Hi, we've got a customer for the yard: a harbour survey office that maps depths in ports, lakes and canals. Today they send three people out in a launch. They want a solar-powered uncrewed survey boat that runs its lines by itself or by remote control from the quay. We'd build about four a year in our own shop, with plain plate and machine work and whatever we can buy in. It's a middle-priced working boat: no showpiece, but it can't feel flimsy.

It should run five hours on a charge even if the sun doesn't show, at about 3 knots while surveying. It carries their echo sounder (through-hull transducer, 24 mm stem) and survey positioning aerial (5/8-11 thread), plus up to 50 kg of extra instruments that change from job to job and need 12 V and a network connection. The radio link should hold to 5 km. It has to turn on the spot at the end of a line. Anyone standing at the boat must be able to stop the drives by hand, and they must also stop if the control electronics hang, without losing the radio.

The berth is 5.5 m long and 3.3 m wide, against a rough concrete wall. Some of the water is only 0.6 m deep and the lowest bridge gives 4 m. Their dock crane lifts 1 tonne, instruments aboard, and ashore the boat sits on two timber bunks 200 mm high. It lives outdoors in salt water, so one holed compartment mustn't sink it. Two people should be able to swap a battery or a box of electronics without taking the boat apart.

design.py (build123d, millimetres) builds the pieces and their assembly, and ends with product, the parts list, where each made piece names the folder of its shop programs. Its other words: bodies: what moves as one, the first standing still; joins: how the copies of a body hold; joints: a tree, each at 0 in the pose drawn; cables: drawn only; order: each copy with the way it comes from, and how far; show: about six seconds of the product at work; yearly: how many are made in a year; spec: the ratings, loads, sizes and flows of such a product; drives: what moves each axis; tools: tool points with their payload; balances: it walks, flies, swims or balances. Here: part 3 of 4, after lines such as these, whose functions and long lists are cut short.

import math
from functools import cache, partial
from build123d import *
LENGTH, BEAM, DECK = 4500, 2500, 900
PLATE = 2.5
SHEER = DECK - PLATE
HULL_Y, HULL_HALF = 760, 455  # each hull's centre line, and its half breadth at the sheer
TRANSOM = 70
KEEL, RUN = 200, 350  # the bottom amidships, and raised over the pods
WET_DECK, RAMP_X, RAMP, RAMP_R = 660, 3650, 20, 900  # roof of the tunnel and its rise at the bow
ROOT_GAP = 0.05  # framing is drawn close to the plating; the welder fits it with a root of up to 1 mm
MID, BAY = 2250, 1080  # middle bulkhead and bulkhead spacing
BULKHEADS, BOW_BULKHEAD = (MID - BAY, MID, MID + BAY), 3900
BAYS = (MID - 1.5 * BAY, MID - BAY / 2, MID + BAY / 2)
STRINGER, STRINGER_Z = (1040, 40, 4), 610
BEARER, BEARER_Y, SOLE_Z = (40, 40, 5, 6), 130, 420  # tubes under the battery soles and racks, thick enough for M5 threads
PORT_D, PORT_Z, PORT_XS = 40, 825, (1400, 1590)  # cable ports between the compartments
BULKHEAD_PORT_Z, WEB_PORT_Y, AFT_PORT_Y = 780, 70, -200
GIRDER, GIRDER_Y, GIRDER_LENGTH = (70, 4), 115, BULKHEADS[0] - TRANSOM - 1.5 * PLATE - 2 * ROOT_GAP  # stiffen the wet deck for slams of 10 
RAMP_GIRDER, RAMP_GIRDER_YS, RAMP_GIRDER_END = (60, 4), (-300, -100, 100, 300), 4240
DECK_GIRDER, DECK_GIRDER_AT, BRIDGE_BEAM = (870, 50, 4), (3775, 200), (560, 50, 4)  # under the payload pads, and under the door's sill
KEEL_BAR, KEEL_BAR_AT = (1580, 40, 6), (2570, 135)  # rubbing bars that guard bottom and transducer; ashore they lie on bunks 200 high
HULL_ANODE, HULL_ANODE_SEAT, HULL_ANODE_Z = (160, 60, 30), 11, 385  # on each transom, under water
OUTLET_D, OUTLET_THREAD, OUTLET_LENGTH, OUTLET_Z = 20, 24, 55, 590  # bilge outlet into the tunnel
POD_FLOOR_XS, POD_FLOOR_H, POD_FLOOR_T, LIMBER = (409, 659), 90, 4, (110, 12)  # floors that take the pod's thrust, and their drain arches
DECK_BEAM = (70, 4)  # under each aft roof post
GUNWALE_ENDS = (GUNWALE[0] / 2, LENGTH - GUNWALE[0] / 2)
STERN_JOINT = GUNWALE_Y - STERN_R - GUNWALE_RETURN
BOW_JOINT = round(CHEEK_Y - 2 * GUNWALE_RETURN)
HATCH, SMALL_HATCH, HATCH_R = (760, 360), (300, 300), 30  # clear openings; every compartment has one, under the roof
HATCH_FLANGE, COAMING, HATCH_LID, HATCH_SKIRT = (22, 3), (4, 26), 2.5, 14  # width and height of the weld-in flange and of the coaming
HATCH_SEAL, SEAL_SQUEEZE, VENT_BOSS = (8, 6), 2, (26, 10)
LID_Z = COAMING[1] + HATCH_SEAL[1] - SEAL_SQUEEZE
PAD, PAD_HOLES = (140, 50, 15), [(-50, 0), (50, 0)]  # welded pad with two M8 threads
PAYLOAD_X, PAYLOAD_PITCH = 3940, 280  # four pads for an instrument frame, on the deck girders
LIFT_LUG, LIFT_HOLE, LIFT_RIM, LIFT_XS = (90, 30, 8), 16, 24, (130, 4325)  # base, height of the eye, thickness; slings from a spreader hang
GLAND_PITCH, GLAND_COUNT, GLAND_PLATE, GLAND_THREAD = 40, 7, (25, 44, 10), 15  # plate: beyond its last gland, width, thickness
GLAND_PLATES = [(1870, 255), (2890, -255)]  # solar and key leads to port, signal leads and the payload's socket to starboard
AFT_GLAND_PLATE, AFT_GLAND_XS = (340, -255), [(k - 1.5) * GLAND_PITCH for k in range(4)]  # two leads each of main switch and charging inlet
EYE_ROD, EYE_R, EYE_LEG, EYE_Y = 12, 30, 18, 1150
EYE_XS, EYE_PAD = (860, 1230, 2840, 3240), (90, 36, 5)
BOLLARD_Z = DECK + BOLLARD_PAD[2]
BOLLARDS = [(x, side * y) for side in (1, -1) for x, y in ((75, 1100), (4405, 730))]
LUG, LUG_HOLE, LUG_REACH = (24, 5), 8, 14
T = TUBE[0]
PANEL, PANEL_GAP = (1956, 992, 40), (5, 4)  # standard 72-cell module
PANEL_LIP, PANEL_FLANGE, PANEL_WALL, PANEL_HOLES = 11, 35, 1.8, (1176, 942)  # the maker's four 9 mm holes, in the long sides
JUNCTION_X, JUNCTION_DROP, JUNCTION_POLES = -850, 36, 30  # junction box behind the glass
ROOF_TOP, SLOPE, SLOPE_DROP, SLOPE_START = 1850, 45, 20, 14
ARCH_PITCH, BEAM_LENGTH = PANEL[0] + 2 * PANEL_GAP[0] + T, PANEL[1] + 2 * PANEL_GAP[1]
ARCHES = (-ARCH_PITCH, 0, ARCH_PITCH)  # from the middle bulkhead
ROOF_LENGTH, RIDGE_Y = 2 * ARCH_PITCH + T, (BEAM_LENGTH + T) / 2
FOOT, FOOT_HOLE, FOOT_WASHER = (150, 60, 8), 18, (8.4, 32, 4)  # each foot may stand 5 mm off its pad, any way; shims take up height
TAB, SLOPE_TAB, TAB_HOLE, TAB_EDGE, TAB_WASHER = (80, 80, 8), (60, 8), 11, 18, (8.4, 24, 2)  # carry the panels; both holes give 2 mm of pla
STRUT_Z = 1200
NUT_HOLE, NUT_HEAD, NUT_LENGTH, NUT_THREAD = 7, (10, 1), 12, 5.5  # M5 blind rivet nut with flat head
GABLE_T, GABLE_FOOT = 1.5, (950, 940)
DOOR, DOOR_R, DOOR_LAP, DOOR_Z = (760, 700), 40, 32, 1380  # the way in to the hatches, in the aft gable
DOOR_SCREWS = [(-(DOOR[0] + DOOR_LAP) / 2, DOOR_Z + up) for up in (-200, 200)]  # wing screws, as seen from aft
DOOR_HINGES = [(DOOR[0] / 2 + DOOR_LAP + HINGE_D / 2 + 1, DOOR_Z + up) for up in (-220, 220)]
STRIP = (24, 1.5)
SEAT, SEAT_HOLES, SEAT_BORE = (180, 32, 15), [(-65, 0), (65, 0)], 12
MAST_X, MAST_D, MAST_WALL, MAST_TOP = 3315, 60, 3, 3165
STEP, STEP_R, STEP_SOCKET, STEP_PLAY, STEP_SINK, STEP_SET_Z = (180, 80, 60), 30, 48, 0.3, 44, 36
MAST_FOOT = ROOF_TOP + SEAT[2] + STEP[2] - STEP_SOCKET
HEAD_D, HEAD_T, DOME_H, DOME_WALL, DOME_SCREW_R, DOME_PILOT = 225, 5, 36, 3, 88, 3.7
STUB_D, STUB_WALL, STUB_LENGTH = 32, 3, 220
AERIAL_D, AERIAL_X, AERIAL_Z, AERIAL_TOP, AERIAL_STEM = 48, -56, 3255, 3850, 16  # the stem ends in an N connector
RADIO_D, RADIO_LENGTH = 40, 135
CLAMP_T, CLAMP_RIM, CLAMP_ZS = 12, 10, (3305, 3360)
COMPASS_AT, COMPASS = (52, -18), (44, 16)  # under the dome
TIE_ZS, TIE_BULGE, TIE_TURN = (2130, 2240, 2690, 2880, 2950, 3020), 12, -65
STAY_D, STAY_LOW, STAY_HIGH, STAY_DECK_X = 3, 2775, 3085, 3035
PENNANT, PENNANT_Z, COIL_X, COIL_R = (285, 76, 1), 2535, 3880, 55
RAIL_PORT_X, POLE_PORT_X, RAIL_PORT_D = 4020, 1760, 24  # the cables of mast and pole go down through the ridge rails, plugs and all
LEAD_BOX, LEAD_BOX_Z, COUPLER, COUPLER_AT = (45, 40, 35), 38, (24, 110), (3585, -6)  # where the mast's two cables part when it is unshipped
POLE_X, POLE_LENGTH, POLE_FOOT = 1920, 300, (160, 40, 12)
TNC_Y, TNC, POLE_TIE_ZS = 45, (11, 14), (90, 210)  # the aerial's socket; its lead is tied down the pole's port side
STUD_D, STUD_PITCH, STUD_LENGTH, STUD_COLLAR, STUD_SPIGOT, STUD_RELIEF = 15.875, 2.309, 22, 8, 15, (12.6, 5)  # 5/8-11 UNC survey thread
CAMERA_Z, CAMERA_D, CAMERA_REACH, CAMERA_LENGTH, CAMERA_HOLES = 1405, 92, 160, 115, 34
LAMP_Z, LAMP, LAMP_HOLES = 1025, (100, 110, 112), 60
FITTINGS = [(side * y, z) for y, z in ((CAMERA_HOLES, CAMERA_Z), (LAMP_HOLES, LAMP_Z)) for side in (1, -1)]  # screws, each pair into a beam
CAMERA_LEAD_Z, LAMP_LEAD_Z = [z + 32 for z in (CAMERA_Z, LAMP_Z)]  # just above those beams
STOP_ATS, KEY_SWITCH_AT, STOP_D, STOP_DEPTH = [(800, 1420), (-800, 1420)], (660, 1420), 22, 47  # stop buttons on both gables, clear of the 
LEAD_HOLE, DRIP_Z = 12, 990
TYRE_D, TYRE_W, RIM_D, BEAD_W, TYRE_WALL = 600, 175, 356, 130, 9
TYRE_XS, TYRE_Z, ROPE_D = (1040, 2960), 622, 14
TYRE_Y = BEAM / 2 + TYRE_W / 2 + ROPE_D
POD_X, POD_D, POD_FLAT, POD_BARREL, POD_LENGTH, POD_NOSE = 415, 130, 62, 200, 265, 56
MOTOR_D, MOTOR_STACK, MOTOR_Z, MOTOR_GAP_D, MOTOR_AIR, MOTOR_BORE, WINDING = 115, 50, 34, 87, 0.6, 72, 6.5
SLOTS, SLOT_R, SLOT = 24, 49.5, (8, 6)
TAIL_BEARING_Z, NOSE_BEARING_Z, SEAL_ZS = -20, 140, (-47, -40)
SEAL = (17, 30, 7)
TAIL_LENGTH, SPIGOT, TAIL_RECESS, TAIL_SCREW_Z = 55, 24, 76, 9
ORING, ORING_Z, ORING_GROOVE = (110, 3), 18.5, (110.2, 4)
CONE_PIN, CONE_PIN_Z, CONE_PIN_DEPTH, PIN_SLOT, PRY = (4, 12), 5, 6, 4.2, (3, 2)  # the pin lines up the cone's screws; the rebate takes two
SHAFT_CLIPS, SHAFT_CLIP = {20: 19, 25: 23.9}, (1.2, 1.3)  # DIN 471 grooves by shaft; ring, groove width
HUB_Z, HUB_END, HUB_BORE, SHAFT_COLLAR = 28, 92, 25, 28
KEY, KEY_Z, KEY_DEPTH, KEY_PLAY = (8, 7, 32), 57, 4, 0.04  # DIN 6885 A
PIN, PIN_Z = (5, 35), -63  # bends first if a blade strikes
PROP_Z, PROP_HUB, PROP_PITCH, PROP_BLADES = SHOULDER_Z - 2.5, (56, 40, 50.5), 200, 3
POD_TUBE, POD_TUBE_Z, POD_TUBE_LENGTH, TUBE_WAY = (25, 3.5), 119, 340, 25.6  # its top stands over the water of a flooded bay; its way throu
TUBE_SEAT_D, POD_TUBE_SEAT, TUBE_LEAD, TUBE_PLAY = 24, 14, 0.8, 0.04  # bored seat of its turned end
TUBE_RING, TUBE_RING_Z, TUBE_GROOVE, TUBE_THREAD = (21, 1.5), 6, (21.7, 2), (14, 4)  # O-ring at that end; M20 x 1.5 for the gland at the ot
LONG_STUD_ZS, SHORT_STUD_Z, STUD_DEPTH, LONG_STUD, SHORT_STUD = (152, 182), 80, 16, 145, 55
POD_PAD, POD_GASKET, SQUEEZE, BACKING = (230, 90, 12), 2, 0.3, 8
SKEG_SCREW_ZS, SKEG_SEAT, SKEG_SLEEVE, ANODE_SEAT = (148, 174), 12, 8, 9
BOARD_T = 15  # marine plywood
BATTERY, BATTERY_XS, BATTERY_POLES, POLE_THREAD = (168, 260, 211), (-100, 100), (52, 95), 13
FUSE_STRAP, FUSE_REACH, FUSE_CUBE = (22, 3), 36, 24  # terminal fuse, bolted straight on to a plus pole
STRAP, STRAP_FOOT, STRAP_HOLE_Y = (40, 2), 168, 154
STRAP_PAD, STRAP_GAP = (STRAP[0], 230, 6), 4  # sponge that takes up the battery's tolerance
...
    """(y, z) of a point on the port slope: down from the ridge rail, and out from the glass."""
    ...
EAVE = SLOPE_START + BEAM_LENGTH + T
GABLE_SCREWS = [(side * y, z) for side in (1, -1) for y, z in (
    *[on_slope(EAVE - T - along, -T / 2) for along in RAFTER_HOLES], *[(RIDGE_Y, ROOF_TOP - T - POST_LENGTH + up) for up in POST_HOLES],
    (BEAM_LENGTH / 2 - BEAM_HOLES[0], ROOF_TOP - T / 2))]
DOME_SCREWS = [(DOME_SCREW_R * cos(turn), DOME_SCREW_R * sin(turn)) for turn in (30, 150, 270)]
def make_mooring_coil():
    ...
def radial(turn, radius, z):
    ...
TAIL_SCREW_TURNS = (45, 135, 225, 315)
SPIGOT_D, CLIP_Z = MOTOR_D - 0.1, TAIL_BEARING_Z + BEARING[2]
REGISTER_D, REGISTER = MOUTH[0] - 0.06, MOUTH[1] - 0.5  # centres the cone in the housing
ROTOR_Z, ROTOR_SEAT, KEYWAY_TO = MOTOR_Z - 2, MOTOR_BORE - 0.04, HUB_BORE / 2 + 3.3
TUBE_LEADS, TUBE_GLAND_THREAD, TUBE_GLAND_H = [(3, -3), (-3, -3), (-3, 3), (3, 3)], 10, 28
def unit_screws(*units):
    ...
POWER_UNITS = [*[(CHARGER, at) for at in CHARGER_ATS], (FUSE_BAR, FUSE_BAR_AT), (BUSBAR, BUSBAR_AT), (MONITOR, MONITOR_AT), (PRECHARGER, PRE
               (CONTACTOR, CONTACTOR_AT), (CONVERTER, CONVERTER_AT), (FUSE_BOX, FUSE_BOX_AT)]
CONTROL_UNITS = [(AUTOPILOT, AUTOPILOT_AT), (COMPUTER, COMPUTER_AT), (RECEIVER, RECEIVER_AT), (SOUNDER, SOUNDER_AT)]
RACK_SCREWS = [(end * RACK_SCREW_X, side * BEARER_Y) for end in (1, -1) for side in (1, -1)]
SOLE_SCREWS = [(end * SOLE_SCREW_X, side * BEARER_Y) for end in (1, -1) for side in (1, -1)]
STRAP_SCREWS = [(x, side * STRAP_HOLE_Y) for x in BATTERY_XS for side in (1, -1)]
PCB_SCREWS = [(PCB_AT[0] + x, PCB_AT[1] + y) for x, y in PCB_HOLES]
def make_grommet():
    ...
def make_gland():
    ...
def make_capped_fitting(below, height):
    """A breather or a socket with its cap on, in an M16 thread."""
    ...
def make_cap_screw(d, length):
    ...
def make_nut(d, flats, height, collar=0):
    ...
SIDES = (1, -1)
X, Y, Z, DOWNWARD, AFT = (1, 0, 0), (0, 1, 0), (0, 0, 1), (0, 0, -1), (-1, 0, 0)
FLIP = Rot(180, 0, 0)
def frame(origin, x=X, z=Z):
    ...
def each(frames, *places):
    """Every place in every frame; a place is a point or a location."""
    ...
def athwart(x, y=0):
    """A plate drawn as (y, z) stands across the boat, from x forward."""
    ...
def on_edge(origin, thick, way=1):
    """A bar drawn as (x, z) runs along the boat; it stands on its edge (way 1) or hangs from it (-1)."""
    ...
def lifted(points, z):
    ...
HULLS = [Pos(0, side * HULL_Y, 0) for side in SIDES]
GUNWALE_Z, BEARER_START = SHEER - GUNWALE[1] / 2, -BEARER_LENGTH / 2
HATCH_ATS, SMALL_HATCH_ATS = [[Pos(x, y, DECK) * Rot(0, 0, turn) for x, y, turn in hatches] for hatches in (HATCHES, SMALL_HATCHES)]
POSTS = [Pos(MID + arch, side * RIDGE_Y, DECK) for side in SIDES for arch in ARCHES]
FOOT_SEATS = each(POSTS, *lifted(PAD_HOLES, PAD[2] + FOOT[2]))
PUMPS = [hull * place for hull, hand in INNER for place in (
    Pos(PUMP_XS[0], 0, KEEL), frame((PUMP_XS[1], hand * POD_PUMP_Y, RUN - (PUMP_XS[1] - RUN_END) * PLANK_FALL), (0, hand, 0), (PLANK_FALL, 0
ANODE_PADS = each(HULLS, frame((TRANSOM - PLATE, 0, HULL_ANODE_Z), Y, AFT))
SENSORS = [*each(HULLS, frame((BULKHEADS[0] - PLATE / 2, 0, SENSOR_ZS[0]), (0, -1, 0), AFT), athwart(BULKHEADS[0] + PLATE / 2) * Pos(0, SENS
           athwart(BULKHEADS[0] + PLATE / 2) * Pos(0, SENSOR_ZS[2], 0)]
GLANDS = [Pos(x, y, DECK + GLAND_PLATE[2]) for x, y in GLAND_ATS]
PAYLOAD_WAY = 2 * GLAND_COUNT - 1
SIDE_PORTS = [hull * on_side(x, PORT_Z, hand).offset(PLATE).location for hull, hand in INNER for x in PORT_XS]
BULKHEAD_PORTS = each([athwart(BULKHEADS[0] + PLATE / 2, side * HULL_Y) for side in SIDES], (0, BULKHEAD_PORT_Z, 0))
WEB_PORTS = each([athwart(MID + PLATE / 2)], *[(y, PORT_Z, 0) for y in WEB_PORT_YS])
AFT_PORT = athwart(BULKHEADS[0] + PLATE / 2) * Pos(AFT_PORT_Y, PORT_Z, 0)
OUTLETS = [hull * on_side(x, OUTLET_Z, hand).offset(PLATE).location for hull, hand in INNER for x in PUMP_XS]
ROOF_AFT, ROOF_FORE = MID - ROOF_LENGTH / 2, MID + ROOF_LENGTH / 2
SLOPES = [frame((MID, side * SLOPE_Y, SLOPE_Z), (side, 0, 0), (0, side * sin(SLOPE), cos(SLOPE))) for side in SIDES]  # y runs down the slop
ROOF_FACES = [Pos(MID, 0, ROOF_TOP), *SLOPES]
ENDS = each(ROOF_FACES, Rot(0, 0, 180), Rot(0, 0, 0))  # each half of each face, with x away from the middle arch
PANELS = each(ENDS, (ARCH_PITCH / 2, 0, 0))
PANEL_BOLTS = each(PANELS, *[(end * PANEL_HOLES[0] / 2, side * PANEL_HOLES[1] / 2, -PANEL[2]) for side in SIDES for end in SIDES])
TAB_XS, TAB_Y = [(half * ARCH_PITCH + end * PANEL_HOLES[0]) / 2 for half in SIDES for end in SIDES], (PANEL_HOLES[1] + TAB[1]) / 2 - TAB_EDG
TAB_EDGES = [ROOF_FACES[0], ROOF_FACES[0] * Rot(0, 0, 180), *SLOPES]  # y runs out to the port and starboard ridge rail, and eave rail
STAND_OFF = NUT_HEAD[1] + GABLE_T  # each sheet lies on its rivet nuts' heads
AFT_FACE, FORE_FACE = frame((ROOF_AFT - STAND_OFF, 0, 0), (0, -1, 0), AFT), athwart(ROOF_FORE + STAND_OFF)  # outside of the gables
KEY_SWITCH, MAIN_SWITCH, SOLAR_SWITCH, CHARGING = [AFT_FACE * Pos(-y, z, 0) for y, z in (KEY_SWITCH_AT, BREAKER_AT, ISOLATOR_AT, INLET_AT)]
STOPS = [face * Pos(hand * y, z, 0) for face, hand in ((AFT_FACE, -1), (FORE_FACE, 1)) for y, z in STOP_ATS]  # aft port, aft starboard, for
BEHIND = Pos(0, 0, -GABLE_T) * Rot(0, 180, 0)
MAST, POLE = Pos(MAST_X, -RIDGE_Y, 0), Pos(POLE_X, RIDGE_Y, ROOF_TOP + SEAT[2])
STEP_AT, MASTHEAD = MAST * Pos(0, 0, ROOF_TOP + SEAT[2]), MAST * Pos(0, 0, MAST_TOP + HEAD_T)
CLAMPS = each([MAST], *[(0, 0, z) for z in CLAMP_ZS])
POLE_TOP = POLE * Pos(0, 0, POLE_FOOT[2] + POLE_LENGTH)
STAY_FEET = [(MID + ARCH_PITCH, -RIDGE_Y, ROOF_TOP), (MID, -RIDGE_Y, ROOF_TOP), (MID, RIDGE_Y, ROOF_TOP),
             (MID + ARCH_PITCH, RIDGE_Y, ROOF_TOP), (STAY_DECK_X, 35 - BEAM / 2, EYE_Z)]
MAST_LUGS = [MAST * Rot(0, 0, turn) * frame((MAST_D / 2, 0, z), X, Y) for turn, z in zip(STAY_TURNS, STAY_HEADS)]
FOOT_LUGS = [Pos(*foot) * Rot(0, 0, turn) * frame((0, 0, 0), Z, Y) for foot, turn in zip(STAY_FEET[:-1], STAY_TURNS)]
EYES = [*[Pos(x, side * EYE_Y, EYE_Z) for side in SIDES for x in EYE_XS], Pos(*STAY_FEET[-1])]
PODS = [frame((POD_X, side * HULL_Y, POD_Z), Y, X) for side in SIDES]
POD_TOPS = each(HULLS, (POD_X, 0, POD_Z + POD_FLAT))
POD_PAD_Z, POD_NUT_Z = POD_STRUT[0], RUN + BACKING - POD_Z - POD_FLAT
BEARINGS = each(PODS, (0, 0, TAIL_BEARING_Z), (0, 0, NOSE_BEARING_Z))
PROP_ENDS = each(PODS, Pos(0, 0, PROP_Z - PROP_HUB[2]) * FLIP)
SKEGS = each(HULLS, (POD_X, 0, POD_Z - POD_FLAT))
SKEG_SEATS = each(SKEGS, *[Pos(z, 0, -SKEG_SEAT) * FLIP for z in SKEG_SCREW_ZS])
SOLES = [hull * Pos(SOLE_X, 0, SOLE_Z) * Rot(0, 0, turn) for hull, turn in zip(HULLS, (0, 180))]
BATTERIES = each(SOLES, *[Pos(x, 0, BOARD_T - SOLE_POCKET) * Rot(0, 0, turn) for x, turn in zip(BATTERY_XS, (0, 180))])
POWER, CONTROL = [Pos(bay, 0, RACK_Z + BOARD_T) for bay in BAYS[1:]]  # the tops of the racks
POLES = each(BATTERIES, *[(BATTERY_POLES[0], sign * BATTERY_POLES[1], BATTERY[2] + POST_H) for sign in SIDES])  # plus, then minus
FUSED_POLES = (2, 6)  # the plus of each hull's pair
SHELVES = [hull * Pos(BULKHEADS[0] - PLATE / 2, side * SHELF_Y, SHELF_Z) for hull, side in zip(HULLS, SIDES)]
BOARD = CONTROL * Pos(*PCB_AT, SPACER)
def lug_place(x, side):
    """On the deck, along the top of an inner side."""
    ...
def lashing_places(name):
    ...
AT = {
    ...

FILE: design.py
    "Aft bulkhead": each(HULLS, athwart(BULKHEADS[0] - PLATE / 2)),
    "Main bulkhead": each(HULLS, *[athwart(x - PLATE / 2) for x in BULKHEADS[1:]]),
    "Bow bulkhead": each(HULLS, athwart(BOW_BULKHEAD - PLATE / 2)),
    "Pod floor": each(HULLS, *[athwart(x - POD_FLOOR_T / 2) for x in POD_FLOOR_XS]),
    "Deck beam": each(HULLS, athwart(MID + ARCHES[0] - DECK_BEAM[1] / 2)),
    "Stringer": [hull * on_side(x, STRINGER_Z, side).location * Rot(-90, 0, 0) for hull, side in zip(HULLS, SIDES) for x in BAYS],
    "Sole bearer": each(HULLS, *[(BAYS[1] + BEARER_START, side * BEARER_Y, SOLE_Z - T / 2) for side in SIDES]),
    "Rack bearer": [Pos(bay + BEARER_START, side * BEARER_Y, RACK_Z - T / 2) for bay in BAYS[1:] for side in SIDES],
    "Controller shelf": SHELVES, "Bilge outlet": OUTLETS, "Outlet nut": each(OUTLETS, Pos(0, 0, -PLATE) * FLIP), "Pump pad": PUMPS,
    "Buoyancy block": each(HULLS, (BAYS[2], 0, KEEL)),
    "Keel bar": each(HULLS, *[on_edge((KEEL_BAR_AT[0], side * KEEL_BAR_AT[1], KEEL - PLATE), KEEL_BAR[2], -1) for side in SIDES]),
    "Anode pad": ANODE_PADS, "Hull anode": each(ANODE_PADS, (0, 0, PAD[2])), "Hull anode screw": each(ANODE_PADS, *lifted(PAD_HOLES, PAD[2] + HULL_ANODE_SEAT)),
    "Wet deck": [Pos()],
    "Bridge web": [athwart(x) for x in (TRANSOM, BULKHEADS[2] - PLATE / 2)],
    "Aft web": [athwart(BULKHEADS[0] - PLATE / 2)], "Cable web": [athwart(MID - PLATE / 2)],
    "Tunnel girder": [on_edge((TRANSOM + PLATE + ROOT_GAP, side * GIRDER_Y, WET_DECK + PLATE), GIRDER[1]) for side in SIDES],
    "Ramp girder": [on_edge((0, y, 0), RAMP_GIRDER[1]) for y in RAMP_GIRDER_YS],
    "Deck girder": [on_edge((DECK_GIRDER_AT[0], side * DECK_GIRDER_AT[1], SHEER), DECK_GIRDER[2], -1) for side in SIDES],
    "Bridge beam": [frame((MID + ARCHES[0] + BRIDGE_BEAM[2] / 2, 0, SHEER), Y, AFT)],
    "Deck": [Pos(0, 0, SHEER)], "Side deck": [Pos(0, 0, SHEER), Pos(0, 0, DECK) * FLIP],
    "Port gunwale": [Pos(0, 0, GUNWALE_Z)], "Starboard gunwale": [Pos(0, 0, GUNWALE_Z)],
    "Stern gunwale": [frame((GUNWALE_ENDS[0], ROOT_GAP - STERN_JOINT, GUNWALE_Z), Y, (0, 0, -1))],
    "Bow gunwale": [frame((GUNWALE_ENDS[1], ROOT_GAP - BOW_JOINT, GUNWALE_Z), Y, (0, 0, -1))],
    "Hatch frame": HATCH_ATS, "Hatch seal": each(HATCH_ATS, (0, 0, LID_Z - HATCH_SEAL[1])), "Hatch lid": HATCH_ATS,
    "Small hatch frame": SMALL_HATCH_ATS, "Small hatch seal": each(SMALL_HATCH_ATS, (0, 0, LID_Z - HATCH_SEAL[1])), "Small hatch lid": SMALL_HATCH_ATS,
    "Breather": each([*HATCH_ATS, *SMALL_HATCH_ATS], (0, 0, LID_Z + HATCH_LID)),
    "Post pad": POSTS, "Gland plate": [Pos(x, y, DECK) for x, y in GLAND_PLATES], "Aft gland plate": [Pos(*AFT_GLAND_PLATE, DECK)],
    "Gland": [*GLANDS[:PAYLOAD_WAY], *GLANDS[PAYLOAD_WAY + 1:]], "Payload socket": [GLANDS[PAYLOAD_WAY]],
    "Payload pad": [Pos(PAYLOAD_X + end * PAYLOAD_PITCH / 2, side * DECK_GIRDER_AT[1], DECK) for side in SIDES for end in SIDES],
    "Lifting lug": [lug_place(x, side) for side in SIDES for x in LIFT_XS],
    "Eye pad": each(EYES, (0, 0, -EYE_PAD[2])), "Deck eye": EYES,
    "Bollard pad": [Pos(x, y, DECK) for x, y in BOLLARDS],
    "Bollard": [Pos(x, y, BOLLARD_Z) for x, y in BOLLARDS], "Mooring line": [Pos(x, y, BOLLARD_Z) for x, y in BOLLARDS],
    "Grommet": [*SIDE_PORTS, *BULKHEAD_PORTS, *WEB_PORTS, AFT_PORT],

    "Port ridge rail": [Pos(ROOF_AFT, RIDGE_Y, ROOF_TOP - T / 2)], "Starboard ridge rail": [Pos(ROOF_AFT, -RIDGE_Y, ROOF_TOP - T / 2)],
    "Eave rail": each(SLOPES, (-ROOF_LENGTH / 2, RIDGE_Y, -T / 2)),
    "Top beam": [frame((MID + arch, -BEAM_LENGTH / 2, ROOF_TOP - T / 2), Y) for arch in ARCHES],
    "Camera beam": [frame((MID + ARCH_PITCH, -BEAM_LENGTH / 2, z), Y) for z in (CAMERA_Z, LAMP_Z)],
    "Rafter": [slope * frame((side * arch, BEAM_LENGTH / 2, -T / 2), (0, -1, 0)) for slope, side in zip(SLOPES, SIDES) for arch in ARCHES],
    "Post": each(POSTS, frame((0, 0, PAD[2] + FOOT[2]), Z, Y)), "Post foot": each(POSTS, (0, 0, PAD[2])),
    "Foot washer": FOOT_SEATS, "Foot bolt": each(FOOT_SEATS, (0, 0, FOOT_WASHER[2])),
    "Roof strut": [frame((MID + arch, side * (RIDGE_Y + T / 2), STRUT_Z), (0, side, 0)) for side in SIDES for arch in ARCHES],
    "Rail tab": each(TAB_EDGES, *[(x, TAB_Y, -T - TAB[2]) for x in TAB_XS]),
    "Slope tab": each(SLOPES, *[frame((x, -PANEL_HOLES[1] / 2 - SLOPE_TAB_HOLE, -T - SLOPE_TAB[1] / 2), Y) for x in TAB_XS]),
    "Rail seat": [MAST * Pos(0, 0, ROOF_TOP), POLE * Pos(0, 0, -SEAT[2])],
    "Roof lug": FOOT_LUGS,
    "Solar panel": PANELS, "Solar cells": PANELS,
    "Panel washer": each(PANEL_BOLTS, Pos(0, 0, -TAB[2]) * FLIP), "Panel bolt": each(PANEL_BOLTS, Pos(0, 0, -TAB[2] - TAB_WASHER[2]) * FLIP),
    "Panel nut": each(PANEL_BOLTS, (0, 0, PANEL_WALL)),
    "Joint strip": each(ENDS, (T / 2 + PANEL_GAP[0] + PANEL_LIP - STRIP[0] / 2, 0, 0)),
    "Aft gable": [athwart(ROOF_AFT - STAND_OFF)], "Fore gable": [FORE_FACE * Pos(0, 0, -GABLE_T)],
    "Gable nut": each([AFT_FACE, FORE_FACE], *lifted(GABLE_SCREWS, -STAND_OFF)), "Fitting nut": each([FORE_FACE], *lifted(FITTINGS, -STAND_OFF)),
    "Door": [AFT_FACE * Pos(0, DOOR_Z, NUT_HEAD[1])], "Door nut": each([AFT_FACE], *lifted(DOOR_SCREWS, 0)),

    "Door screw": each([AFT_FACE], *lifted(DOOR_SCREWS, STAND_OFF)),
    "Hinge pin": each([AFT_FACE], *DOOR_HINGES), "Hinge socket": each([AFT_FACE], *DOOR_HINGES),
    "Gable screw": each([AFT_FACE, FORE_FACE], *lifted(GABLE_SCREWS, 0)),
    "Camera": [FORE_FACE * Pos(0, CAMERA_Z, 0)], "Camera window": [FORE_FACE * Pos(0, CAMERA_Z, 0)], "Bow lamp": [FORE_FACE * Pos(0, LAMP_Z, 0)],
    "Fitting screw": each([FORE_FACE], *lifted(FITTINGS, FLANGE_T)),
    "Stop button": STOPS, "Stop contacts": STOPS, "Key switch": [KEY_SWITCH], "Key contacts": [KEY_SWITCH],
    "Breaker handle": [MAIN_SWITCH], "Breaker": [MAIN_SWITCH * BEHIND], "Isolator handle": [SOLAR_SWITCH], "Solar isolator": [SOLAR_SWITCH * BEHIND],
    "Inlet mouth": [CHARGING], "Charging inlet": [CHARGING * BEHIND],

    "Mast step": [STEP_AT], "Step screw": each([STEP_AT], *lifted(SEAT_HOLES, STEP[2] - STEP_SINK)),
    "Mast set screw": each([STEP_AT], *[frame((0, side * (MAST_D / 2 + 10), STEP_SET_Z), X, (0, side, 0)) for side in SIDES]),
    "Mast": [MAST * Pos(0, 0, MAST_FOOT)], "Mast lug": MAST_LUGS, "Lug bush": each([*MAST_LUGS, *FOOT_LUGS], (LUG_REACH, 0, LUG[1] / 2)),
    "Masthead plate": [MAST * Pos(0, 0, MAST_TOP)],
    "Aerial stub": [MASTHEAD], "Masthead dome": [MASTHEAD], "Compass": [MASTHEAD * Pos(*COMPASS_AT, 0)],
    "Dome screw": each([MASTHEAD], *[Pos(x, y, -HEAD_T) * FLIP for x, y in DOME_SCREWS]),
    "Aerial clamp": CLAMPS, "Stub cap": [MASTHEAD * Pos(0, 0, STUB_LENGTH)],
    "Masthead bush": [MASTHEAD * Pos(*COMPASS_AT, -HEAD_T) * FLIP],
    "Rail bush": [Pos(POLE_PORT_X, RIDGE_Y, ROOF_TOP), Pos(RAIL_PORT_X, -RIDGE_Y, ROOF_TOP)],
    "Lead box": [STEP_AT * frame((STEP[0] / 2, 0, LEAD_BOX_Z), Y, X)], "Lead coupler": [Pos(COUPLER_AT[0], COUPLER_AT[1] - RIDGE_Y, ROOF_TOP + COUPLER[0] / 2 + 1)],
    "Gable bush": each([FORE_FACE], *[Pos(0, z, -GABLE_T) * FLIP for z in (CAMERA_LEAD_Z, LAMP_LEAD_Z)]),
    "Clamp set screw": each(CLAMPS, frame((STUB_D / 2 + CLAMP_RIM, 0, CLAMP_T / 2), Y, X),
                            frame((AERIAL_X - AERIAL_D / 2 - CLAMP_RIM, 0, CLAMP_T / 2), Y, (-1, 0, 0))),
    "Rod aerial": [MAST * Pos(AERIAL_X, 0, AERIAL_Z)], "Radio": [MAST * Pos(AERIAL_X, 0, MAST_TOP)],
    "Mast tie": [MAST * Pos(0, 0, z) * Rot(0, 0, TIE_TURN) for z in TIE_ZS],
    "Pennant": [MAST * Pos(0, 0, PENNANT_Z)],
    "Pole foot": [POLE], "Pole bolt": each([POLE], *lifted(SEAT_HOLES, POLE_FOOT[2])), "Pole": [POLE * Pos(0, 0, POLE_FOOT[2])],
    "Pole stud": [POLE_TOP], "Positioning aerial": [POLE_TOP * Pos(0, 0, STUD_COLLAR)],
    "Pole tie": [POLE * Pos(0, 0, z) * Rot(0, 0, 90) for z in POLE_TIE_ZS],
    "Tyre": [frame((x, side * TYRE_Y, TYRE_Z), (-side, 0, 0), (0, side, 0)) for side in SIDES for x in TYRE_XS],
    "Aft lashing": lashing_places("aft"), "Short lashing": lashing_places("short"), "Long lashing": lashing_places("long"),

    "Pod housing": PODS, "Tail cone": PODS, "Propeller shaft": PODS, "Rotor hub": PODS, "Bearing guide": PODS,
    "Cone pin": each(PODS, frame((0, REGISTER_D / 2 - CONE_PIN_DEPTH, CONE_PIN_Z), X, Y)),
    "Stator": each(PODS, (0, 0, MOTOR_Z)), "Winding": each(PODS, (0, 0, MOTOR_Z)),
    "Hall board": each(PODS, (0, 0, MOTOR_Z + MOTOR_STACK + WINDING)), "Rotor": each(PODS, (0, 0, ROTOR_Z)),
    "Key": each(PODS, frame((0, HUB_BORE / 2 - KEY_DEPTH, KEY_Z), Z, Y)),
    "Bearing inner ring": BEARINGS, "Bearing outer ring": BEARINGS,
    "Bore circlip": each(PODS, (0, 0, CLIP_Z)), "Bearing circlip": each(PODS, (0, 0, TAIL_BEARING_Z - SHAFT_CLIP[0])), "Hub circlip": each(PODS, (0, 0, HUB_END)),
    "Shaft seal": each(PODS, *[Pos(0, 0, z + SEAL[2]) * FLIP for z in SEAL_ZS]),  # lips toward the water
    "O-ring": each(PODS, (0, 0, ORING_Z)),
    "Tail screw": each(PODS, *[frame(radial(turn, POD_D / 2, TAIL_SCREW_Z), Z, radial(turn, 1, 0)) for turn in TAIL_SCREW_TURNS]),
    "Thrust washer": each(PODS, (0, 0, PROP_Z)), "Drive pin": each(PODS, frame((0, -PIN[1] / 2, PIN_Z), X, Y)),
    "Left propeller": [PODS[0] * Pos(0, 0, PROP_Z)], "Right propeller": [PODS[1] * Pos(0, 0, PROP_Z)],
    "Propeller washer": PROP_ENDS, "Disc spring": each(PROP_ENDS, (0, 0, WASHER_T[10])), "Propeller nut": each(PROP_ENDS, (0, 0, WASHER_T[10] + DISC_H)),
    "Anode": each(PODS, (0, 0, POD_LENGTH)), "Anode screw": each(PODS, (0, 0, POD_LENGTH + ANODE_SEAT)),
    "Skeg": SKEGS, "Skeg sleeve": each(SKEG_SEATS, (0, 0, -SKEG_SEAT)), "Skeg washer": SKEG_SEATS, "Skeg screw": each(SKEG_SEATS, (0, 0, WASHER_T[6])),
    "Pod strut": POD_TOPS, "Support tube": each(POD_TOPS, (POD_TUBE_Z, 0, -POD_TUBE_SEAT)),
    "Tube O-ring": each(POD_TOPS, (POD_TUBE_Z, 0, TUBE_RING_Z - POD_TUBE_SEAT)), "Tube gland": each(POD_TOPS, (POD_TUBE_Z, 0, POD_TUBE_LENGTH - POD_TUBE_SEAT)),
    # Gaskets and sponge pads are drawn at their free thickness, half their squeeze into each face
    "Pod pad": each(POD_TOPS, (POD_TUBE_Z, 0, POD_PAD_Z)), "Pod gasket": each(POD_TOPS, (POD_TUBE_Z, 0, POD_PAD_Z + POD_PAD[2] - SQUEEZE / 2)),
    "Backing plate": each(POD_TOPS, (POD_TUBE_Z, 0, POD_NUT_Z - BACKING)),
    "Long stud": each(POD_TOPS, *[(z, 0, LONG_STUD - STUD_DEPTH) for z in LONG_STUD_ZS]),
    "Short stud": each(POD_TOPS, (SHORT_STUD_Z, 0, POD_PAD_Z + SHORT_STUD - STUD_DEPTH)),
    "Pod washer": each(POD_TOPS, *[(z, 0, POD_NUT_Z) for z in (SHORT_STUD_Z, *LONG_STUD_ZS)]),
    "Pod nut": each(POD_TOPS, *[(z, 0, POD_NUT_Z + WASHER_T[8]) for z in (SHORT_STUD_Z, *LONG_STUD_ZS)]),

    "Battery sole": SOLES, "Battery": BATTERIES, "Battery strap": each(SOLES, *[(x, 0, BOARD_T) for x in BATTERY_XS]),
    "Strap pad": each(BATTERIES, (0, 0, BATTERY[2] + (STRAP_GAP - STRAP_PAD[2]) / 2)), "Strap screw": each(SOLES, *lifted(STRAP_SCREWS, BOARD_T + STRAP[1])),
    "Power rack": [POWER * Pos(0, 0, -BOARD_T)], "Control rack": [CONTROL * Pos(0, 0, -BOARD_T)],
    "Rack screw": [*each(SOLES, *lifted(SOLE_SCREWS, BOARD_T)), *each([POWER, CONTROL], *RACK_SCREWS)],
    "Terminal fuse": [POLES[k] for k in FUSED_POLES], "Terminal bolt": [place * Pos(0, 0, FUSE_STRAP[1] * (k in FUSED_POLES)) for k, place in enumerate(POLES)],
    "Solar charger": each([POWER], *CHARGER_ATS), "Battery monitor": each([POWER], MONITOR_AT),
    "Fuse bar": each([POWER], FUSE_BAR_AT), "Busbar": each([POWER], BUSBAR_AT), "Precharge unit": each([POWER], PRECHARGER_AT),
    "Contactor": each([POWER], CONTACTOR_AT), "Converter": each([POWER], CONVERTER_AT), "Fuse box": each([POWER], FUSE_BOX_AT),
    "Power unit screw": each([POWER], *lifted(unit_screws(*POWER_UNITS), FLANGE_T)),
    "Autopilot": each([CONTROL], AUTOPILOT_AT), "Computer": each([CONTROL], COMPUTER_AT),
    "Positioning receiver": each([CONTROL], RECEIVER_AT), "Echo sounder": each([CONTROL], SOUNDER_AT),
    "Control unit screw": each([CONTROL], *lifted(unit_screws(*CONTROL_UNITS), FLANGE_T)),
    "Interface board": [BOARD], "Board spacer": each([CONTROL], *PCB_SCREWS), "Board screw": each([BOARD], *lifted(PCB_HOLES, PCB_T)),
    "Motor controller": each(SHELVES, (CONTROLLER_X, 0, 0)), "Controller screw": each(SHELVES, *lifted(SHELF_HOLES, FLANGE_T)),
    "Bilge pump": each(PUMPS, (0, 0, PAD[2])), "Pump bolt": each(PUMPS, *lifted(PAD_HOLES, PAD[2] + PUMP_FOOT)), "Water sensor": SENSORS,
    "Transducer": [HULLS[0] * Pos(SOUNDER_X, 0, KEEL - PLATE)], "Transducer nut": [HULLS[0] * Pos(SOUNDER_X, 0, KEEL)],
}


# ---------------------------------------------------------------- Cables, hoses, stays and lines
# Their lugs, plugs and hose clips, and the ties that hold them to frame and deck every 300 mm, are left off

RED, BLACK, GREY, YELLOW = "#c0281e plastic", "black rubber", "#8c9094 plastic", "#e6c440 plastic"
BANK_D, FEED_D, SOLAR_D, PHASE_D, LEAD_D, HOSE_D = 8, 7, 6, 4.5, 5, 24  # 16, 10, 4 and 4 mm2; screened or twin leads
MOTOR_LEADS = [(RED, 40, 185), (BLACK, 32, 150), (GREY, 32, 30), ("#1f4fb8 plastic", 40, -5)]  # colour, height of its knee over the shaft, angle at which it ends
LEAD_PASS = (45, 98)  # radius and z at which each passes between the hub's collar and the housing's step


def point(place, *offset):
    return (place * Pos(*offset)).position


def lead(diameter, finish, *corners):
    """A cable in straight runs; each corner is rounded to four diameters, or as far as its runs allow."""
    corners = [Vector(corner) for corner in corners]
    ways = [(end - start).normalized() for start, end in zip(corners, corners[1:])]
    backs = [0, *[4 * diameter * tan(before.get_angle(after) / 2) for before, after in zip(ways, ways[1:])], 0]
    fits = [min(1, ((end - start).length - 1) / max(a + b, 1)) for start, end, a, b in zip(corners, corners[1:], backs, backs[1:])]
    through = [(corners[0], ways[0])]
    for k, corner in enumerate(corners[1:-1], 1):
        back = backs[k] * min(fits[k - 1], fits[k])
        through += [(corner - ways[k - 1] * back, ways[k - 1]), (corner + ways[k] * back, ways[k])] if back > 0.5 else [(corner, ways[k])]
    return {"d": diameter, "finish": finish, "through": [["boat", list(at), list(way)] for at, way in [*through, (corners[-1], ways[-1])]]}


def over(at, z):
    return Vector(at.X, at.Y, z)


def hop(diameter, finish, start, end, level, *between, down=None):
    """Up from one terminal to a level, on through the points between, and down to another terminal."""
    return lead(diameter, finish, start, over(start, level), *between, over(end, down or level), end)


def terminal(name, unit, key, copy=0):
    return point(AT[name][copy], *unit[2][key], unit[0][2] + POST_H)


def pole(battery, sign):
    k = 2 * battery + (sign < 0)
    return point(POLES[k], 0, -FUSE_REACH, FUSE_CUBE + POST_H) if k in FUSED_POLES else point(POLES[k], 0, 0, BOLT_HEAD)


def plug(name):
    return point(BOARD, *PCB_PLUGS[name], PCB_T + POST_H)


def through(grommet, u, v, way=1, reach=45):
    """Straight through a grommet, u and v off its middle."""
    return [point(grommet, u, v, -way * reach), point(grommet, u, v, way * reach)]


def gland(k, level):
    """Down through a deck gland to a level in the bridge."""
    at = GLANDS[k].position
    return [over(at, DRIP_Z), over(at, level)]


def from_gable(start, k, u, v):
    """From a case on the aft gable down to the deck, over a drip loop, down an aft gland and forward through the aft web."""
    x, y, _ = GLANDS[2 * GLAND_COUNT + k].position
    return [start, start + (70, 0, 0), (x, y - 180, STRUT_Z - 50), (x, y - 180, DECK + 5), (x, y - 120, DECK + 5), (x, y - 70, DRIP_Z),
            *gland(2 * GLAND_COUNT + k, PORT_Z + v), (x + 150, AFT_PORT_Y + u, PORT_Z + v), *through(AFT_PORT, u, v)]


def bank_cables():
    """Four batteries in series, then main switch, fuse bar, contactor and motor controllers, and back through the monitor's shunt."""
    plus, minus = partial(terminal, "Fuse bar", FUSE_BAR), partial(terminal, "Busbar", BUSBAR)
    monitor, precharger = partial(terminal, "Battery monitor", MONITOR), partial(terminal, "Precharge unit", PRECHARGER)
    cables = [hop(BANK_D, RED, pole(0, 1), pole(1, -1), 700), hop(BANK_D, RED, pole(2, 1), pole(3, -1), 700),
              hop(BANK_D, RED, pole(1, 1), pole(2, -1), 835, *through(SIDE_PORTS[1], 0, 9), *through(SIDE_PORTS[3], 0, 9, -1)),
              lead(BANK_D, RED, *from_gable(terminal("Breaker", BREAKER, "in"), 0, -6, 6), (PORT_XS[0], AFT_PORT_Y, 870), (PORT_XS[1] - 8, AFT_PORT_Y, 850),
                   *through(SIDE_PORTS[3], -8, -2, -1), over(pole(3, 1), 835), pole(3, 1)),
              lead(BANK_D, RED, *from_gable(terminal("Breaker", BREAKER, "out"), 1, 6, 6), (PORT_XS[0], AFT_PORT_Y + 30, 845), over(plus(0), 800), plus(0)),
              hop(BANK_D, BLACK, pole(0, -1), monitor("bank"), 835, *through(SIDE_PORTS[1], -8, -2), down=815),
              hop(BANK_D, BLACK, monitor("load"), minus(0), 805),
              hop(BANK_D, RED, plus(1), terminal("Contactor", CONTACTOR, "in"), 852),
              hop(LEAD_D, RED, plus(7), precharger("in"), 790), hop(LEAD_D, RED, precharger("out"), terminal("Contactor", CONTACTOR, "starboard"), 805),
              hop(LEAD_D, RED, plus(8), monitor("sense"), 846)]
    for k, (finish, sign, u, end) in enumerate(((RED, "+", -6, plus(6)), (BLACK, "-", 6, minus(6)))):
        cables.append(lead(SOLAR_D, finish, *from_gable(terminal("Charging inlet", INLET, sign), 2 + k, u, -6),
                           (PORT_XS[0], AFT_PORT_Y + u, 795), (BAYS[1], AFT_PORT_Y + u, 795), over(end, 803), end))
    for k, side in enumerate(("port", "starboard")):
        for start, finish, sign, u in ((terminal("Contactor", CONTACTOR, side), RED, "+", -6), (minus(1), BLACK, "-", 6)):
            way = [*through(SIDE_PORTS[2 * k], u, -4, -1), *through(BULKHEAD_PORTS[k], SIDES[k] * u, -4, -1)]
            cables.append(hop(FEED_D, finish, start, terminal("Motor controller", CONTROLLER, sign, k),
                              815 if finish == RED else 866, *way, down=BULKHEAD_PORT_Z - 4))
        signal = [*through(WEB_PORTS[1], 7 * SIDES[k], 5, -1), (PORT_XS[0] + 60, -WEB_PORT_Y + 7 * SIDES[k], 880),
                  *through(SIDE_PORTS[2 * k], 0, 7, -1), *through(BULKHEAD_PORTS[k], 0, 7, -1)]
        cables.append(hop(LEAD_D, GREY, plug(side), terminal("Motor controller", CONTROLLER, "signal", k), PORT_Z + 5, *signal, down=BULKHEAD_PORT_Z + 7))
    for k in range(len(CHARGER_ATS)):
        cables += [hop(SOLAR_D, RED, terminal("Solar charger", CHARGER, "+", k), plus(3 + k), 812 + 7 * k),
                   hop(SOLAR_D, BLACK, terminal("Solar charger", CHARGER, "-", k), minus(3 + k), 812 + 7 * k)]
    return [*cables, hop(LEAD_D, RED, plus(2), terminal("Converter", CONVERTER, "+"), 838),
            hop(LEAD_D, BLACK, minus(2), terminal("Converter", CONVERTER, "-"), 838)]


def motor_cables():
    """Three phases and the Hall lead of each motor, down its support tube and, bedded in silicone, round the outside of the bearing guide; and its bond to the hull."""
    cables, end = [], MOTOR_Z + MOTOR_STACK + WINDING
    for k, pod in enumerate(PODS):
        for (finish, height, turn), (v, u) in zip(MOTOR_LEADS, TUBE_LEADS):
            start = terminal("Motor controller", CONTROLLER, "motor", k) + (v, u, 0)
            knee = point(pod, u, height, POD_TUBE_Z + v)
            cables.append(lead(PHASE_D, finish, start, over(start, 735 - v), over(knee, 660 - v), knee, point(pod, *radial(turn, *LEAD_PASS)),
                               point(pod, *radial(turn, SLOT_R, end + 1.2 * (finish == GREY)))))
        cables.append(hop(LEAD_D, "#3c9a48 plastic", AT["Long stud"][2 * k + 1].position, point(AT["Pump bolt"][4 * k + 2], 0, 0, BOLT_HEAD), RUN + POD_FLOOR_H + 20))
    return cables


def solar_cables():
    """The two panels of each face in series, aft under the port ridge rail to the isolator, and forward along the deck to their own charger."""
    cables, behind = [], -JUNCTION_DROP - 45
    for k in range(len(ROOF_FACES)):
        def pin(half, side, z=-JUNCTION_DROP):
            return point(PANELS[2 * k + half], JUNCTION_X, side * JUNCTION_POLES, z)
        cables.append(lead(SOLAR_D, BLACK, pin(0, 1), pin(0, 1, behind), pin(1, -1, behind), pin(1, -1)))
        for half, (finish, key) in enumerate(((RED, "pv+"), (BLACK, "pv-"))):
            n, side = 2 * k + half, 2 * half - 1
            x, (gland_x, gland_y, _) = pin(half, side).X, GLANDS[n].position
            run, lane = (RIDGE_Y - T - 2 + 7 * (1, 2, 0)[k], ROOF_TOP - 75 + 7 * half), RIDGE_Y - 65 + 7 * n
            across = [(x, 60 - RIDGE_Y, run[1] - 30), (x, 0, run[1] - 50)] * (k == 2)
            inlet, outlet = [terminal("Solar isolator", ISOLATOR, (n, row)) for row in (1, -1)]
            charger = terminal("Solar charger", CHARGER, key, k)
            cables.append(lead(SOLAR_D, finish, pin(half, side), pin(half, side, behind), *across, (x, *run), (inlet.X + 100, *run),
                               inlet + (100, 0, 180), inlet + (100, 0, 0), inlet))
            cables.append(lead(SOLAR_D, finish, outlet, outlet + (60, 0, 0), (outlet.X + 60, lane, DRIP_Z + 100), (outlet.X + 60, lane, DECK + 5),
                               (gland_x, lane, DECK + 5), (gland_x, gland_y + 110, DECK + 5), (gland_x, gland_y + 70, DRIP_Z),
                               *gland(n, 875 - 7 * n), over(charger, 875 - 7 * n), charger))
    return cables


def bilge_cables():
    """Each pump's lead and hose, and the chain of water sensors from both pod bays to the interface board."""
    cables = []

    def sensor(k, along):
        return point(SENSORS[k], along, SENSOR[1] / 2, SENSOR[2] / 2)

    def off_wall(at, way, z):
        return [at, at + (0, 0, 40), at + (50 * way, 0, 90), (at.X + 50 * way, at.Y, z)]
    for n, (pump, outlet) in enumerate(zip(AT["Bilge pump"], OUTLETS)):
        k, pod_bay = divmod(n, 2)
        way = ([*through(SIDE_PORTS[2 * k], -10, 5, -1), *through(BULKHEAD_PORTS[k], -10 * SIDES[k], 5, -1)] if pod_bay else
               [*through(SIDE_PORTS[2 * k + 1], 8, -2, -1), (SOUNDER_X, SIDES[k] * (HULL_Y - 280), PORT_Z)])
        cables.append(hop(LEAD_D, BLACK, terminal("Fuse box", FUSE_BOX, 1 + n), point(pump, -19, 0, PUMP_H - 20), 800 + 45 * k + 8 * pod_bay, *way,
                          down=BULKHEAD_PORT_Z if pod_bay else 500))
        rise = point(outlet, 0, 0, -300).Z - pump.position.Z
        cables.append(lead(HOSE_D, "white plastic", point(pump, 0, 0, PUMP_H), point(pump, 0, 0, rise), point(outlet, 0, 0, -150), point(outlet, 0, 0, -OUTLET_LENGTH)))
    for k, side in enumerate(SIDES):
        level = BULKHEAD_PORT_Z + 5
        cables += [lead(LEAD_D, GREY, *off_wall(sensor(2 * k, -10 * side), -1, level), *reversed(off_wall(sensor(2 * k + 1, 10 * side), 1, level))),
                   lead(LEAD_D, GREY, *off_wall(sensor(2 * k + 1, -10 * side), 1, 700), (PORT_XS[0] + 10, side * (HULL_Y - 300), PORT_Z + 20),
                        *through(SIDE_PORTS[2 * k], 10, 5), *reversed(off_wall(sensor(4, 10 * side), 1, 835)))]
    return [*cables, lead(LEAD_D, GREY, *off_wall(sensor(4, 0), 1, 876), (MID - 180, 0, 876), *through(WEB_PORTS[2], 0, 8), over(plug("water"), 790), plug("water"))]

def low_voltage_cables():
    """12 V from the fuse box, the stop loop, the key switch and the data leads."""
    def fuse(k):
        return terminal("Fuse box", FUSE_BOX, k)

    def computer(key):
        return terminal("Computer", COMPUTER, key)

    def web(k):
        return through(WEB_PORTS[0], 9 * cos(60 * k), 9 * sin(60 * k))
    users = [plug("supply"), computer("supply"), terminal("Positioning receiver", RECEIVER, "supply"), terminal("Echo sounder", SOUNDER, "supply")]
    cables = [hop(SOLAR_D, finish, terminal("Converter", CONVERTER, out), fuse(stud), 790) for finish, out, stud in ((RED, "out+", 0), (BLACK, "out-", "-"))]
    cables += [hop(LEAD_D, BLACK, fuse(5 + k), user, 858 + 6 * k, (MID - 180, WEB_PORT_Y + 6 * k, 858 + 6 * k), *web(k), down=816 + 6 * k)
               for k, user in enumerate(users)]
    cables += [hop(LEAD_D, YELLOW, terminal("Contactor", CONTACTOR, "coil"), plug("coil"), 884, (MID - 180, WEB_PORT_Y - 12, 884), *web(4), down=805),
               hop(LEAD_D, YELLOW, terminal("Precharge unit", PRECHARGER, "coil"), plug("precharge"), 868, (MID - 180, -8, 868), *through(WEB_PORTS[2], -8, 0), down=798),
               hop(LEAD_D, GREY, terminal("Battery monitor", MONITOR, "data"), terminal("Autopilot", AUTOPILOT, "battery"), 830,
                   (MID - 180, 8, 860), *through(WEB_PORTS[2], 8, 0), down=812)]
    socket = [point(GLANDS[PAYLOAD_WAY], 0, 3 * side, -GLAND_THREAD) for side in SIDES]
    cables += [hop(LEAD_D, BLACK, fuse(10), socket[0], 852, (MID - 180, 0, 852), *through(WEB_PORTS[2], 0, -8), (BAYS[2], -130, 812), down=812),
               hop(LEAD_D, GREY, computer("payload"), socket[1], 822)]
    cables += [hop(LEAD_D, GREY, plug("pilot"), terminal("Autopilot", AUTOPILOT, "board"), 770),
               hop(LEAD_D, GREY, terminal("Autopilot", AUTOPILOT, "link"), computer("pilot"), 802),
               hop(LEAD_D, GREY, terminal("Positioning receiver", RECEIVER, "data"), computer("gnss"), 802),
               hop(LEAD_D, GREY, terminal("Echo sounder", SOUNDER, "data"), computer("sounder"), 806),
               hop(LEAD_D, BLACK, point(AT["Transducer"][0], 0, 0, TRANSDUCER_STEM), terminal("Echo sounder", SOUNDER, "transducer"),
                   PORT_Z - 10, (PORT_XS[1] + 60, HULL_Y - 300, PORT_Z - 10),
                   *through(SIDE_PORTS[1], 0, -10), (PORT_XS[1] + 120, 200, 876), (MID - 180, -WEB_PORT_Y, 876), *through(WEB_PORTS[1], 0, -7), down=846)]

    def below(k, end, level):
        return [*gland(GLAND_COUNT + k, level), over(end, level), end]

    def on_deck(k, *places):
        """Along the deck to the drip loop of a gland."""
        x, y = GLANDS[GLAND_COUNT + k].position.X, GLAND_PLATES[1][1]
        return [*[(*place, DECK + 5) for place in places], (x, y - 110 - 10 * k, DECK + 5), (x, y - 70, DRIP_Z)]

    def behind(switch):
        """Just ahead of the aft post, clear of the hatch."""
        return ROOF_AFT + 110, math.copysign(RIDGE_Y - 20, switch[0]), switch[1]
    key_x, key_y, _ = GLANDS[GLAND_COUNT - 1].position
    cables.append(lead(LEAD_D, BLACK, point(KEY_SWITCH, 0, 0, -STOP_DEPTH), point(KEY_SWITCH, 0, 0, -110),
                       behind(KEY_SWITCH_AT), (*behind(KEY_SWITCH_AT)[:2], DECK + 5),
                       (key_x, behind(KEY_SWITCH_AT)[1], DECK + 5), (key_x, key_y + 110, DECK + 5), (key_x, key_y + 70, DRIP_Z),
                       *gland(GLAND_COUNT - 1, 830), over(fuse("key"), 830), fuse("key")))
    tnc, gable, pole_side = point(AT["Positioning aerial"][0], 0, TNC_Y, -TNC[1]), ROOF_FORE - 90, point(POLE, 0, STUB_D / 2 + 3, 0)
    rail_port = AT["Rail bush"][0].position
    def behind_stop(k, up, back=STOP_DEPTH):
        return point(STOPS[k], 0, up, -back)
    level, lane = ROOF_TOP - 2 * T, RIDGE_Y - 35
    links = [(0, 1, 12, (ROOF_AFT + T + 10, lane, level), (ROOF_AFT + T + 10, -lane, level)),  # over the door
             (1, 3, 0, (ROOF_AFT + 110, -lane, level), (ROOF_FORE - 80, -lane, level)),  # along the starboard ridge rail
             (3, 2, -12, (ROOF_FORE - T - 10, -lane, CAMERA_Z), (ROOF_FORE - T - 10, lane, CAMERA_Z))]  # behind the camera's beam
    cables += [lead(LEAD_D, YELLOW, behind_stop(a, up), behind_stop(a, up, 80), *between, behind_stop(b, up, 80), behind_stop(b, up))
               for a, b, up, *between in links]
    cables += [lead(LEAD_D, YELLOW, behind_stop(1, -12), behind_stop(1, -12, 110), behind(STOP_ATS[1]),
                    *on_deck(0, behind(STOP_ATS[1])[:2], (MID, -330)), *below(0, plug("stop"), 852)),
               lead(LEAD_D, BLACK, tnc, tnc - (0, 0, 30), over(pole_side, tnc.Z - 70), pole_side + (0, 0, 55), rail_port + (0, 0, 70), rail_port - (0, 0, 120),
                    (MID - 40, RIDGE_Y - 40, 1690), *on_deck(1, (MID - 40, RIDGE_Y - 40), (MID + 60, -345)),
                    *below(1, terminal("Positioning receiver", RECEIVER, "aerial"), 860)),
               lead(LEAD_D, "white plastic", point(FORE_FACE, 0, CAMERA_LEAD_Z, 0), (gable, 0, CAMERA_LEAD_Z),
                    *on_deck(4, (gable - 10, -20), (gable - 10, -310), (BULKHEADS[2], -310)), *below(4, computer("camera"), 832)),
               lead(LEAD_D, BLACK, point(FORE_FACE, 0, LAMP_LEAD_Z, 0), (gable + 20, 0, LAMP_LEAD_Z),
                    *on_deck(5, (gable + 20, 0), (gable + 20, -330), (BULKHEADS[2], -330)), *gland(GLAND_COUNT + 5, 882),
                    (MID + 200, WEB_PORT_Y, 882), *reversed(web(5)), (MID - 180, WEB_PORT_Y + 30, 882), over(fuse(9), 882), fuse(9))]

    def on_mast(turn, z, off=4):
        return point(MAST, *radial(TIE_TURN + turn, MAST_D / 2 + off, z))

    def on_roof(x, off, up=4):
        return x, off - RIDGE_Y, ROOF_TOP + up
    radio, compass, step_top = point(AT["Radio"][0], 0, 0, -RADIO_LENGTH), AT["Compass"][0].position, ROOF_TOP + SEAT[2] + STEP[2]
    coil = [on_roof(COIL_X + COIL_R * cos(turn), COIL_R + 30 + COIL_R * sin(turn), 4 + turn / 50) for turn in range(-60, 960, 60)]
    box, coupler, half = AT["Lead box"][0], AT["Lead coupler"][0], COUPLER[1] / 2
    box_top = point(box, 0, LEAD_BOX[1] / 2, LEAD_BOX[2] / 2)
    cables += [lead(FEED_D, BLACK, radio, over(radio, radio.Z - 50), on_mast(-70, 2930 + 40, 14), on_mast(-9, 2900), on_mast(-9, step_top + 40),
                    on_roof(MAST_X + 130, -26, 105), point(coupler, -half - 45, 0, 0), point(coupler, -half, 0, 0)),
               lead(FEED_D, BLACK, point(coupler, half, 0, 0), point(coupler, half + 45, 0, 0), on_roof(COIL_X - 80, 10),
                    *coil, on_roof(RAIL_PORT_X - 5, 0, 60), *on_deck(3, (RAIL_PORT_X - 5, -RIDGE_Y), (BULKHEADS[2], -400)), *below(3, computer("radio"), 840)),
               lead(SOLAR_D, "white plastic", compass, over(compass, MAST_TOP - 50), on_mast(9, 3050), on_mast(9, 2560),
                    on_mast(40, 2490, 50), on_mast(40, 2440, 50), on_mast(9, 2370), on_mast(9, step_top + 70), box_top + (0, 0, 40), box_top),
               lead(SOLAR_D, "white plastic", point(box, 10, 0, LEAD_BOX[2]), point(box, 10, 0, LEAD_BOX[2] + 30), on_roof(COUPLER_AT[0] - 70, 10),
                    on_roof(COUPLER_AT[0] + 80, 10), on_roof(RAIL_PORT_X - 110, -8), on_roof(RAIL_PORT_X + 5, 0, 90),
                    *on_deck(2, (RAIL_PORT_X + 5, -RIDGE_Y), (BULKHEADS[2], -415)), *below(2, terminal("Autopilot", AUTOPILOT, "compass"), 868))]
    return cables


def rigging():
    """Five stays of low-stretch cord, each set up by a hitch at its foot; the line that keeps the aft tyre from swinging forward, and the tails of the mooring lines."""
    def spliced(lug, toward):
        eye = point(lug, LUG_REACH, 0, 0)
        return [point(lug, LUG_REACH, 0, -LUG[1]), point(lug, LUG_REACH, 0, 18), eye + (Vector(toward) - eye).normalized() * 120]
    eave_y, eave_z = on_slope(EAVE, STAY_D)
    eave, crown = (STAY_DECK_X, -eave_y - 4, eave_z), point(EYES[-1], 0, 0, EYE_LEG + EYE_R - EYE_ROD)
    lines = [lead(STAY_D, "light grey plastic", *spliced(head, foot.position), *reversed(spliced(foot, head.position)))
             for head, foot in zip(MAST_LUGS, FOOT_LUGS)]
    lines.append(lead(STAY_D, "light grey plastic", *spliced(MAST_LUGS[-1], eave), eave, crown - (0, 22, 0), crown + (0, EYE_ROD, 0)))
    foot_x, foot_y, _ = STAY_FEET[-1]
    hitch = point(EYES[len(EYE_XS)], 0, 0, EYE_LEG)
    lines.append(lead(2 * STAY_D, "#a8d8ee plastic", crown - (0, 0, 8), crown + (-10, -20, -12), (foot_x - 80, foot_y + 5, DECK + 3),  # spare cord along the gunwale
                      (hitch.X + 70, foot_y + 5, DECK + 3), hitch - (0, 30, 0), hitch))
    for side, lug in zip(SIDES, AT["Lifting lug"][1::2]):
        def round_tyre(radius, out):
            return TYRE_XS[0] - radius * cos(25), side * (TYRE_Y + out), TYRE_Z + radius * sin(25)
        stern, bow = [Vector(bx, side * abs(by), BOLLARD_Z + 40) for bx, by in BOLLARDS[:2]]
        lines += [lead(9, YELLOW, round_tyre(RIM_D / 2 - 10, 0), round_tyre(RIM_D / 2 - 10, TYRE_W / 2 + 10),
                       round_tyre(TYRE_D / 2 + 14, TYRE_W / 2 + 10), round_tyre(TYRE_D / 2 + 40, -TYRE_W / 2),
                       (ROOF_AFT + 200, side * (BEAM / 2 + 8), DECK + 14), stern + (45, -side * 10, -10)),
                  lead(ROPE_D, YELLOW, stern + (-45, side * 20, 0), stern + (-110, side * 50, -10), stern + (-180, side * 80, -70)),
                  lead(ROPE_D, YELLOW, stern + (-30, -side * 30, 10), stern + (10, -side * 120, 45), stern + (200, -side * 170, -38)),
                  lead(ROPE_D, YELLOW, bow + (0, -side * 45, 10), bow + (-5, -side * 130, 15), *[point(lug, 0, LIFT_LUG[1], side * out) for out in (55, -25)])]
    return lines


def placed(piece, name):
    return [place * piece for place in AT[name]]


if __name__ == "__main__":
    assembly = Compound(children=[
        *placed(make_port_keel_plank(), "Port keel plank"),  # Port keel plank
        *placed(make_starboard_keel_plank(), "Starboard keel plank"),  # Starboard keel plank
        *placed(make_left_strake(), "Left strake"),  # Left strake
        *placed(make_right_strake(), "Right strake"),  # Right strake
        *placed(make_stem(), "Stem"),  # Stem
        *placed(make_transom(), "Transom"),  # Transom
        *placed(make_port_outer_side(), "Port outer side"),  # Port outer side
        *placed(make_port_inner_side(), "Port inner side"),  # Port inner side
        *placed(make_starboard_inner_side(), "Starboard inner side"),  # Starboard inner side
        *placed(make_starboard_outer_side(), "Starboard outer side"),  # Starboard outer side
        *placed(make_aft_bulkhead(), "Aft bulkhead"),  # Aft bulkhead
        *placed(make_main_bulkhead(), "Main bulkhead"),  # Main bulkhead
        *placed(make_bow_bulkhead(), "Bow bulkhead"),  # Bow bulkhead
        *placed(make_pod_floor(), "Pod floor"),  # Pod floor
        *placed(make_deck_beam(), "Deck beam"),  # Deck beam
        *placed(make_stringer(), "Stringer"),  # Stringer
        *placed(make_sole_bearer(), "Sole bearer"),  # Sole bearer
        *placed(make_rack_bearer(), "Rack bearer"),  # Rack bearer
        *placed(make_controller_shelf(), "Controller shelf"),  # Controller shelf
        *placed(make_bilge_outlet(), "Bilge outlet"),  # Bilge outlet
        *placed(make_nut(OUTLET_D, 30, 10), "Outlet nut"),  # Outlet nut
        *placed(make_pad(), "Pump pad"),  # Pump pad
        *placed(make_buoyancy_block(), "Buoyancy block"),  # Buoyancy block
        *placed(make_keel_bar(), "Keel bar"),  # Keel bar
        *placed(make_pad(), "Anode pad"),  # Anode pad
        *placed(make_hull_anode(), "Hull anode"),  # Hull anode
        *placed(make_cap_screw(8, 25), "Hull anode screw"),  # Hull anode screw
        *placed(make_wet_deck(), "Wet deck"),  # Wet deck
        *placed(make_bridge_web(), "Bridge web"),  # Bridge web
        *placed(make_aft_web(), "Aft web"),  # Aft web
        *placed(make_cable_web(), "Cable web"),  # Cable web
        *placed(make_tunnel_girder(), "Tunnel girder"),  # Tunnel girder
        *placed(make_ramp_girder(), "Ramp girder"),  # Ramp girder
        *placed(make_deck_girder(), "Deck girder"),  # Deck girder
        *placed(make_bridge_beam(), "Bridge beam"),  # Bridge beam
        *placed(make_deck(), "Deck"),  # Deck
        *placed(make_side_deck(), "Side deck"),  # Side deck
        *placed(make_port_gunwale(), "Port gunwale"),  # Port gunwale
        *placed(make_starboard_gunwale(), "Starboard gunwale"),  # Starboard gunwale
        *placed(make_stern_gunwale(), "Stern gunwale"),  # Stern gunwale
        *placed(make_bow_gunwale(), "Bow gunwale"),  # Bow gunwale
        *placed(make_hatch_frame(), "Hatch frame"),  # Hatch frame
        *placed(make_hatch_seal(), "Hatch seal"),  # Hatch seal
        *placed(make_hatch_lid(), "Hatch lid"),  # Hatch lid
        *placed(make_hatch_frame(SMALL_HATCH), "Small hatch frame"),  # Small hatch frame
        *placed(make_hatch_seal(SMALL_HATCH), "Small hatch seal"),  # Small hatch seal
        *placed(make_hatch_lid(SMALL_HATCH), "Small hatch lid"),  # Small hatch lid
        *placed(make_capped_fitting(VENT_BOSS[1], 16), "Breather"),  # Breather
        *placed(make_pad(), "Post pad"),  # Post pad
        *placed(make_gland_plate(), "Gland plate"),  # Gland plate
        *placed(make_aft_gland_plate(), "Aft gland plate"),  # Aft gland plate
        *placed(make_gland(), "Gland"),  # Gland
        *placed(make_capped_fitting(GLAND_THREAD, 30), "Payload socket"),  # Payload socket
        *placed(make_pad(), "Payload pad"),  # Payload pad
        *placed(make_lifting_lug(), "Lifting lug"),  # Lifting lug
        *placed(make_eye_pad(), "Eye pad"),  # Eye pad
        *placed(make_deck_eye(), "Deck eye"),  # Deck eye
        *placed(make_bollard_pad(), "Bollard pad"),  # Bollard pad
        *placed(make_bollard(), "Bollard"),  # Bollard
        *placed(make_mooring_coil(), "Mooring line"),  # Mooring line
        *placed(make_grommet(), "Grommet"),  # Grommet
        *placed(make_port_ridge_rail(), "Port ridge rail"),  # Port ridge rail
        *placed(make_starboard_ridge_rail(), "Starboard ridge rail"),  # Starboard ridge rail
        *placed(make_eave_rail(), "Eave rail"),  # Eave rail
        *placed(make_top_beam(), "Top beam"),  # Top beam
        *placed(make_camera_beam(), "Camera beam"),  # Camera beam
        *placed(make_rafter(), "Rafter"),  # Rafter
        *placed(make_post(), "Post"),  # Post
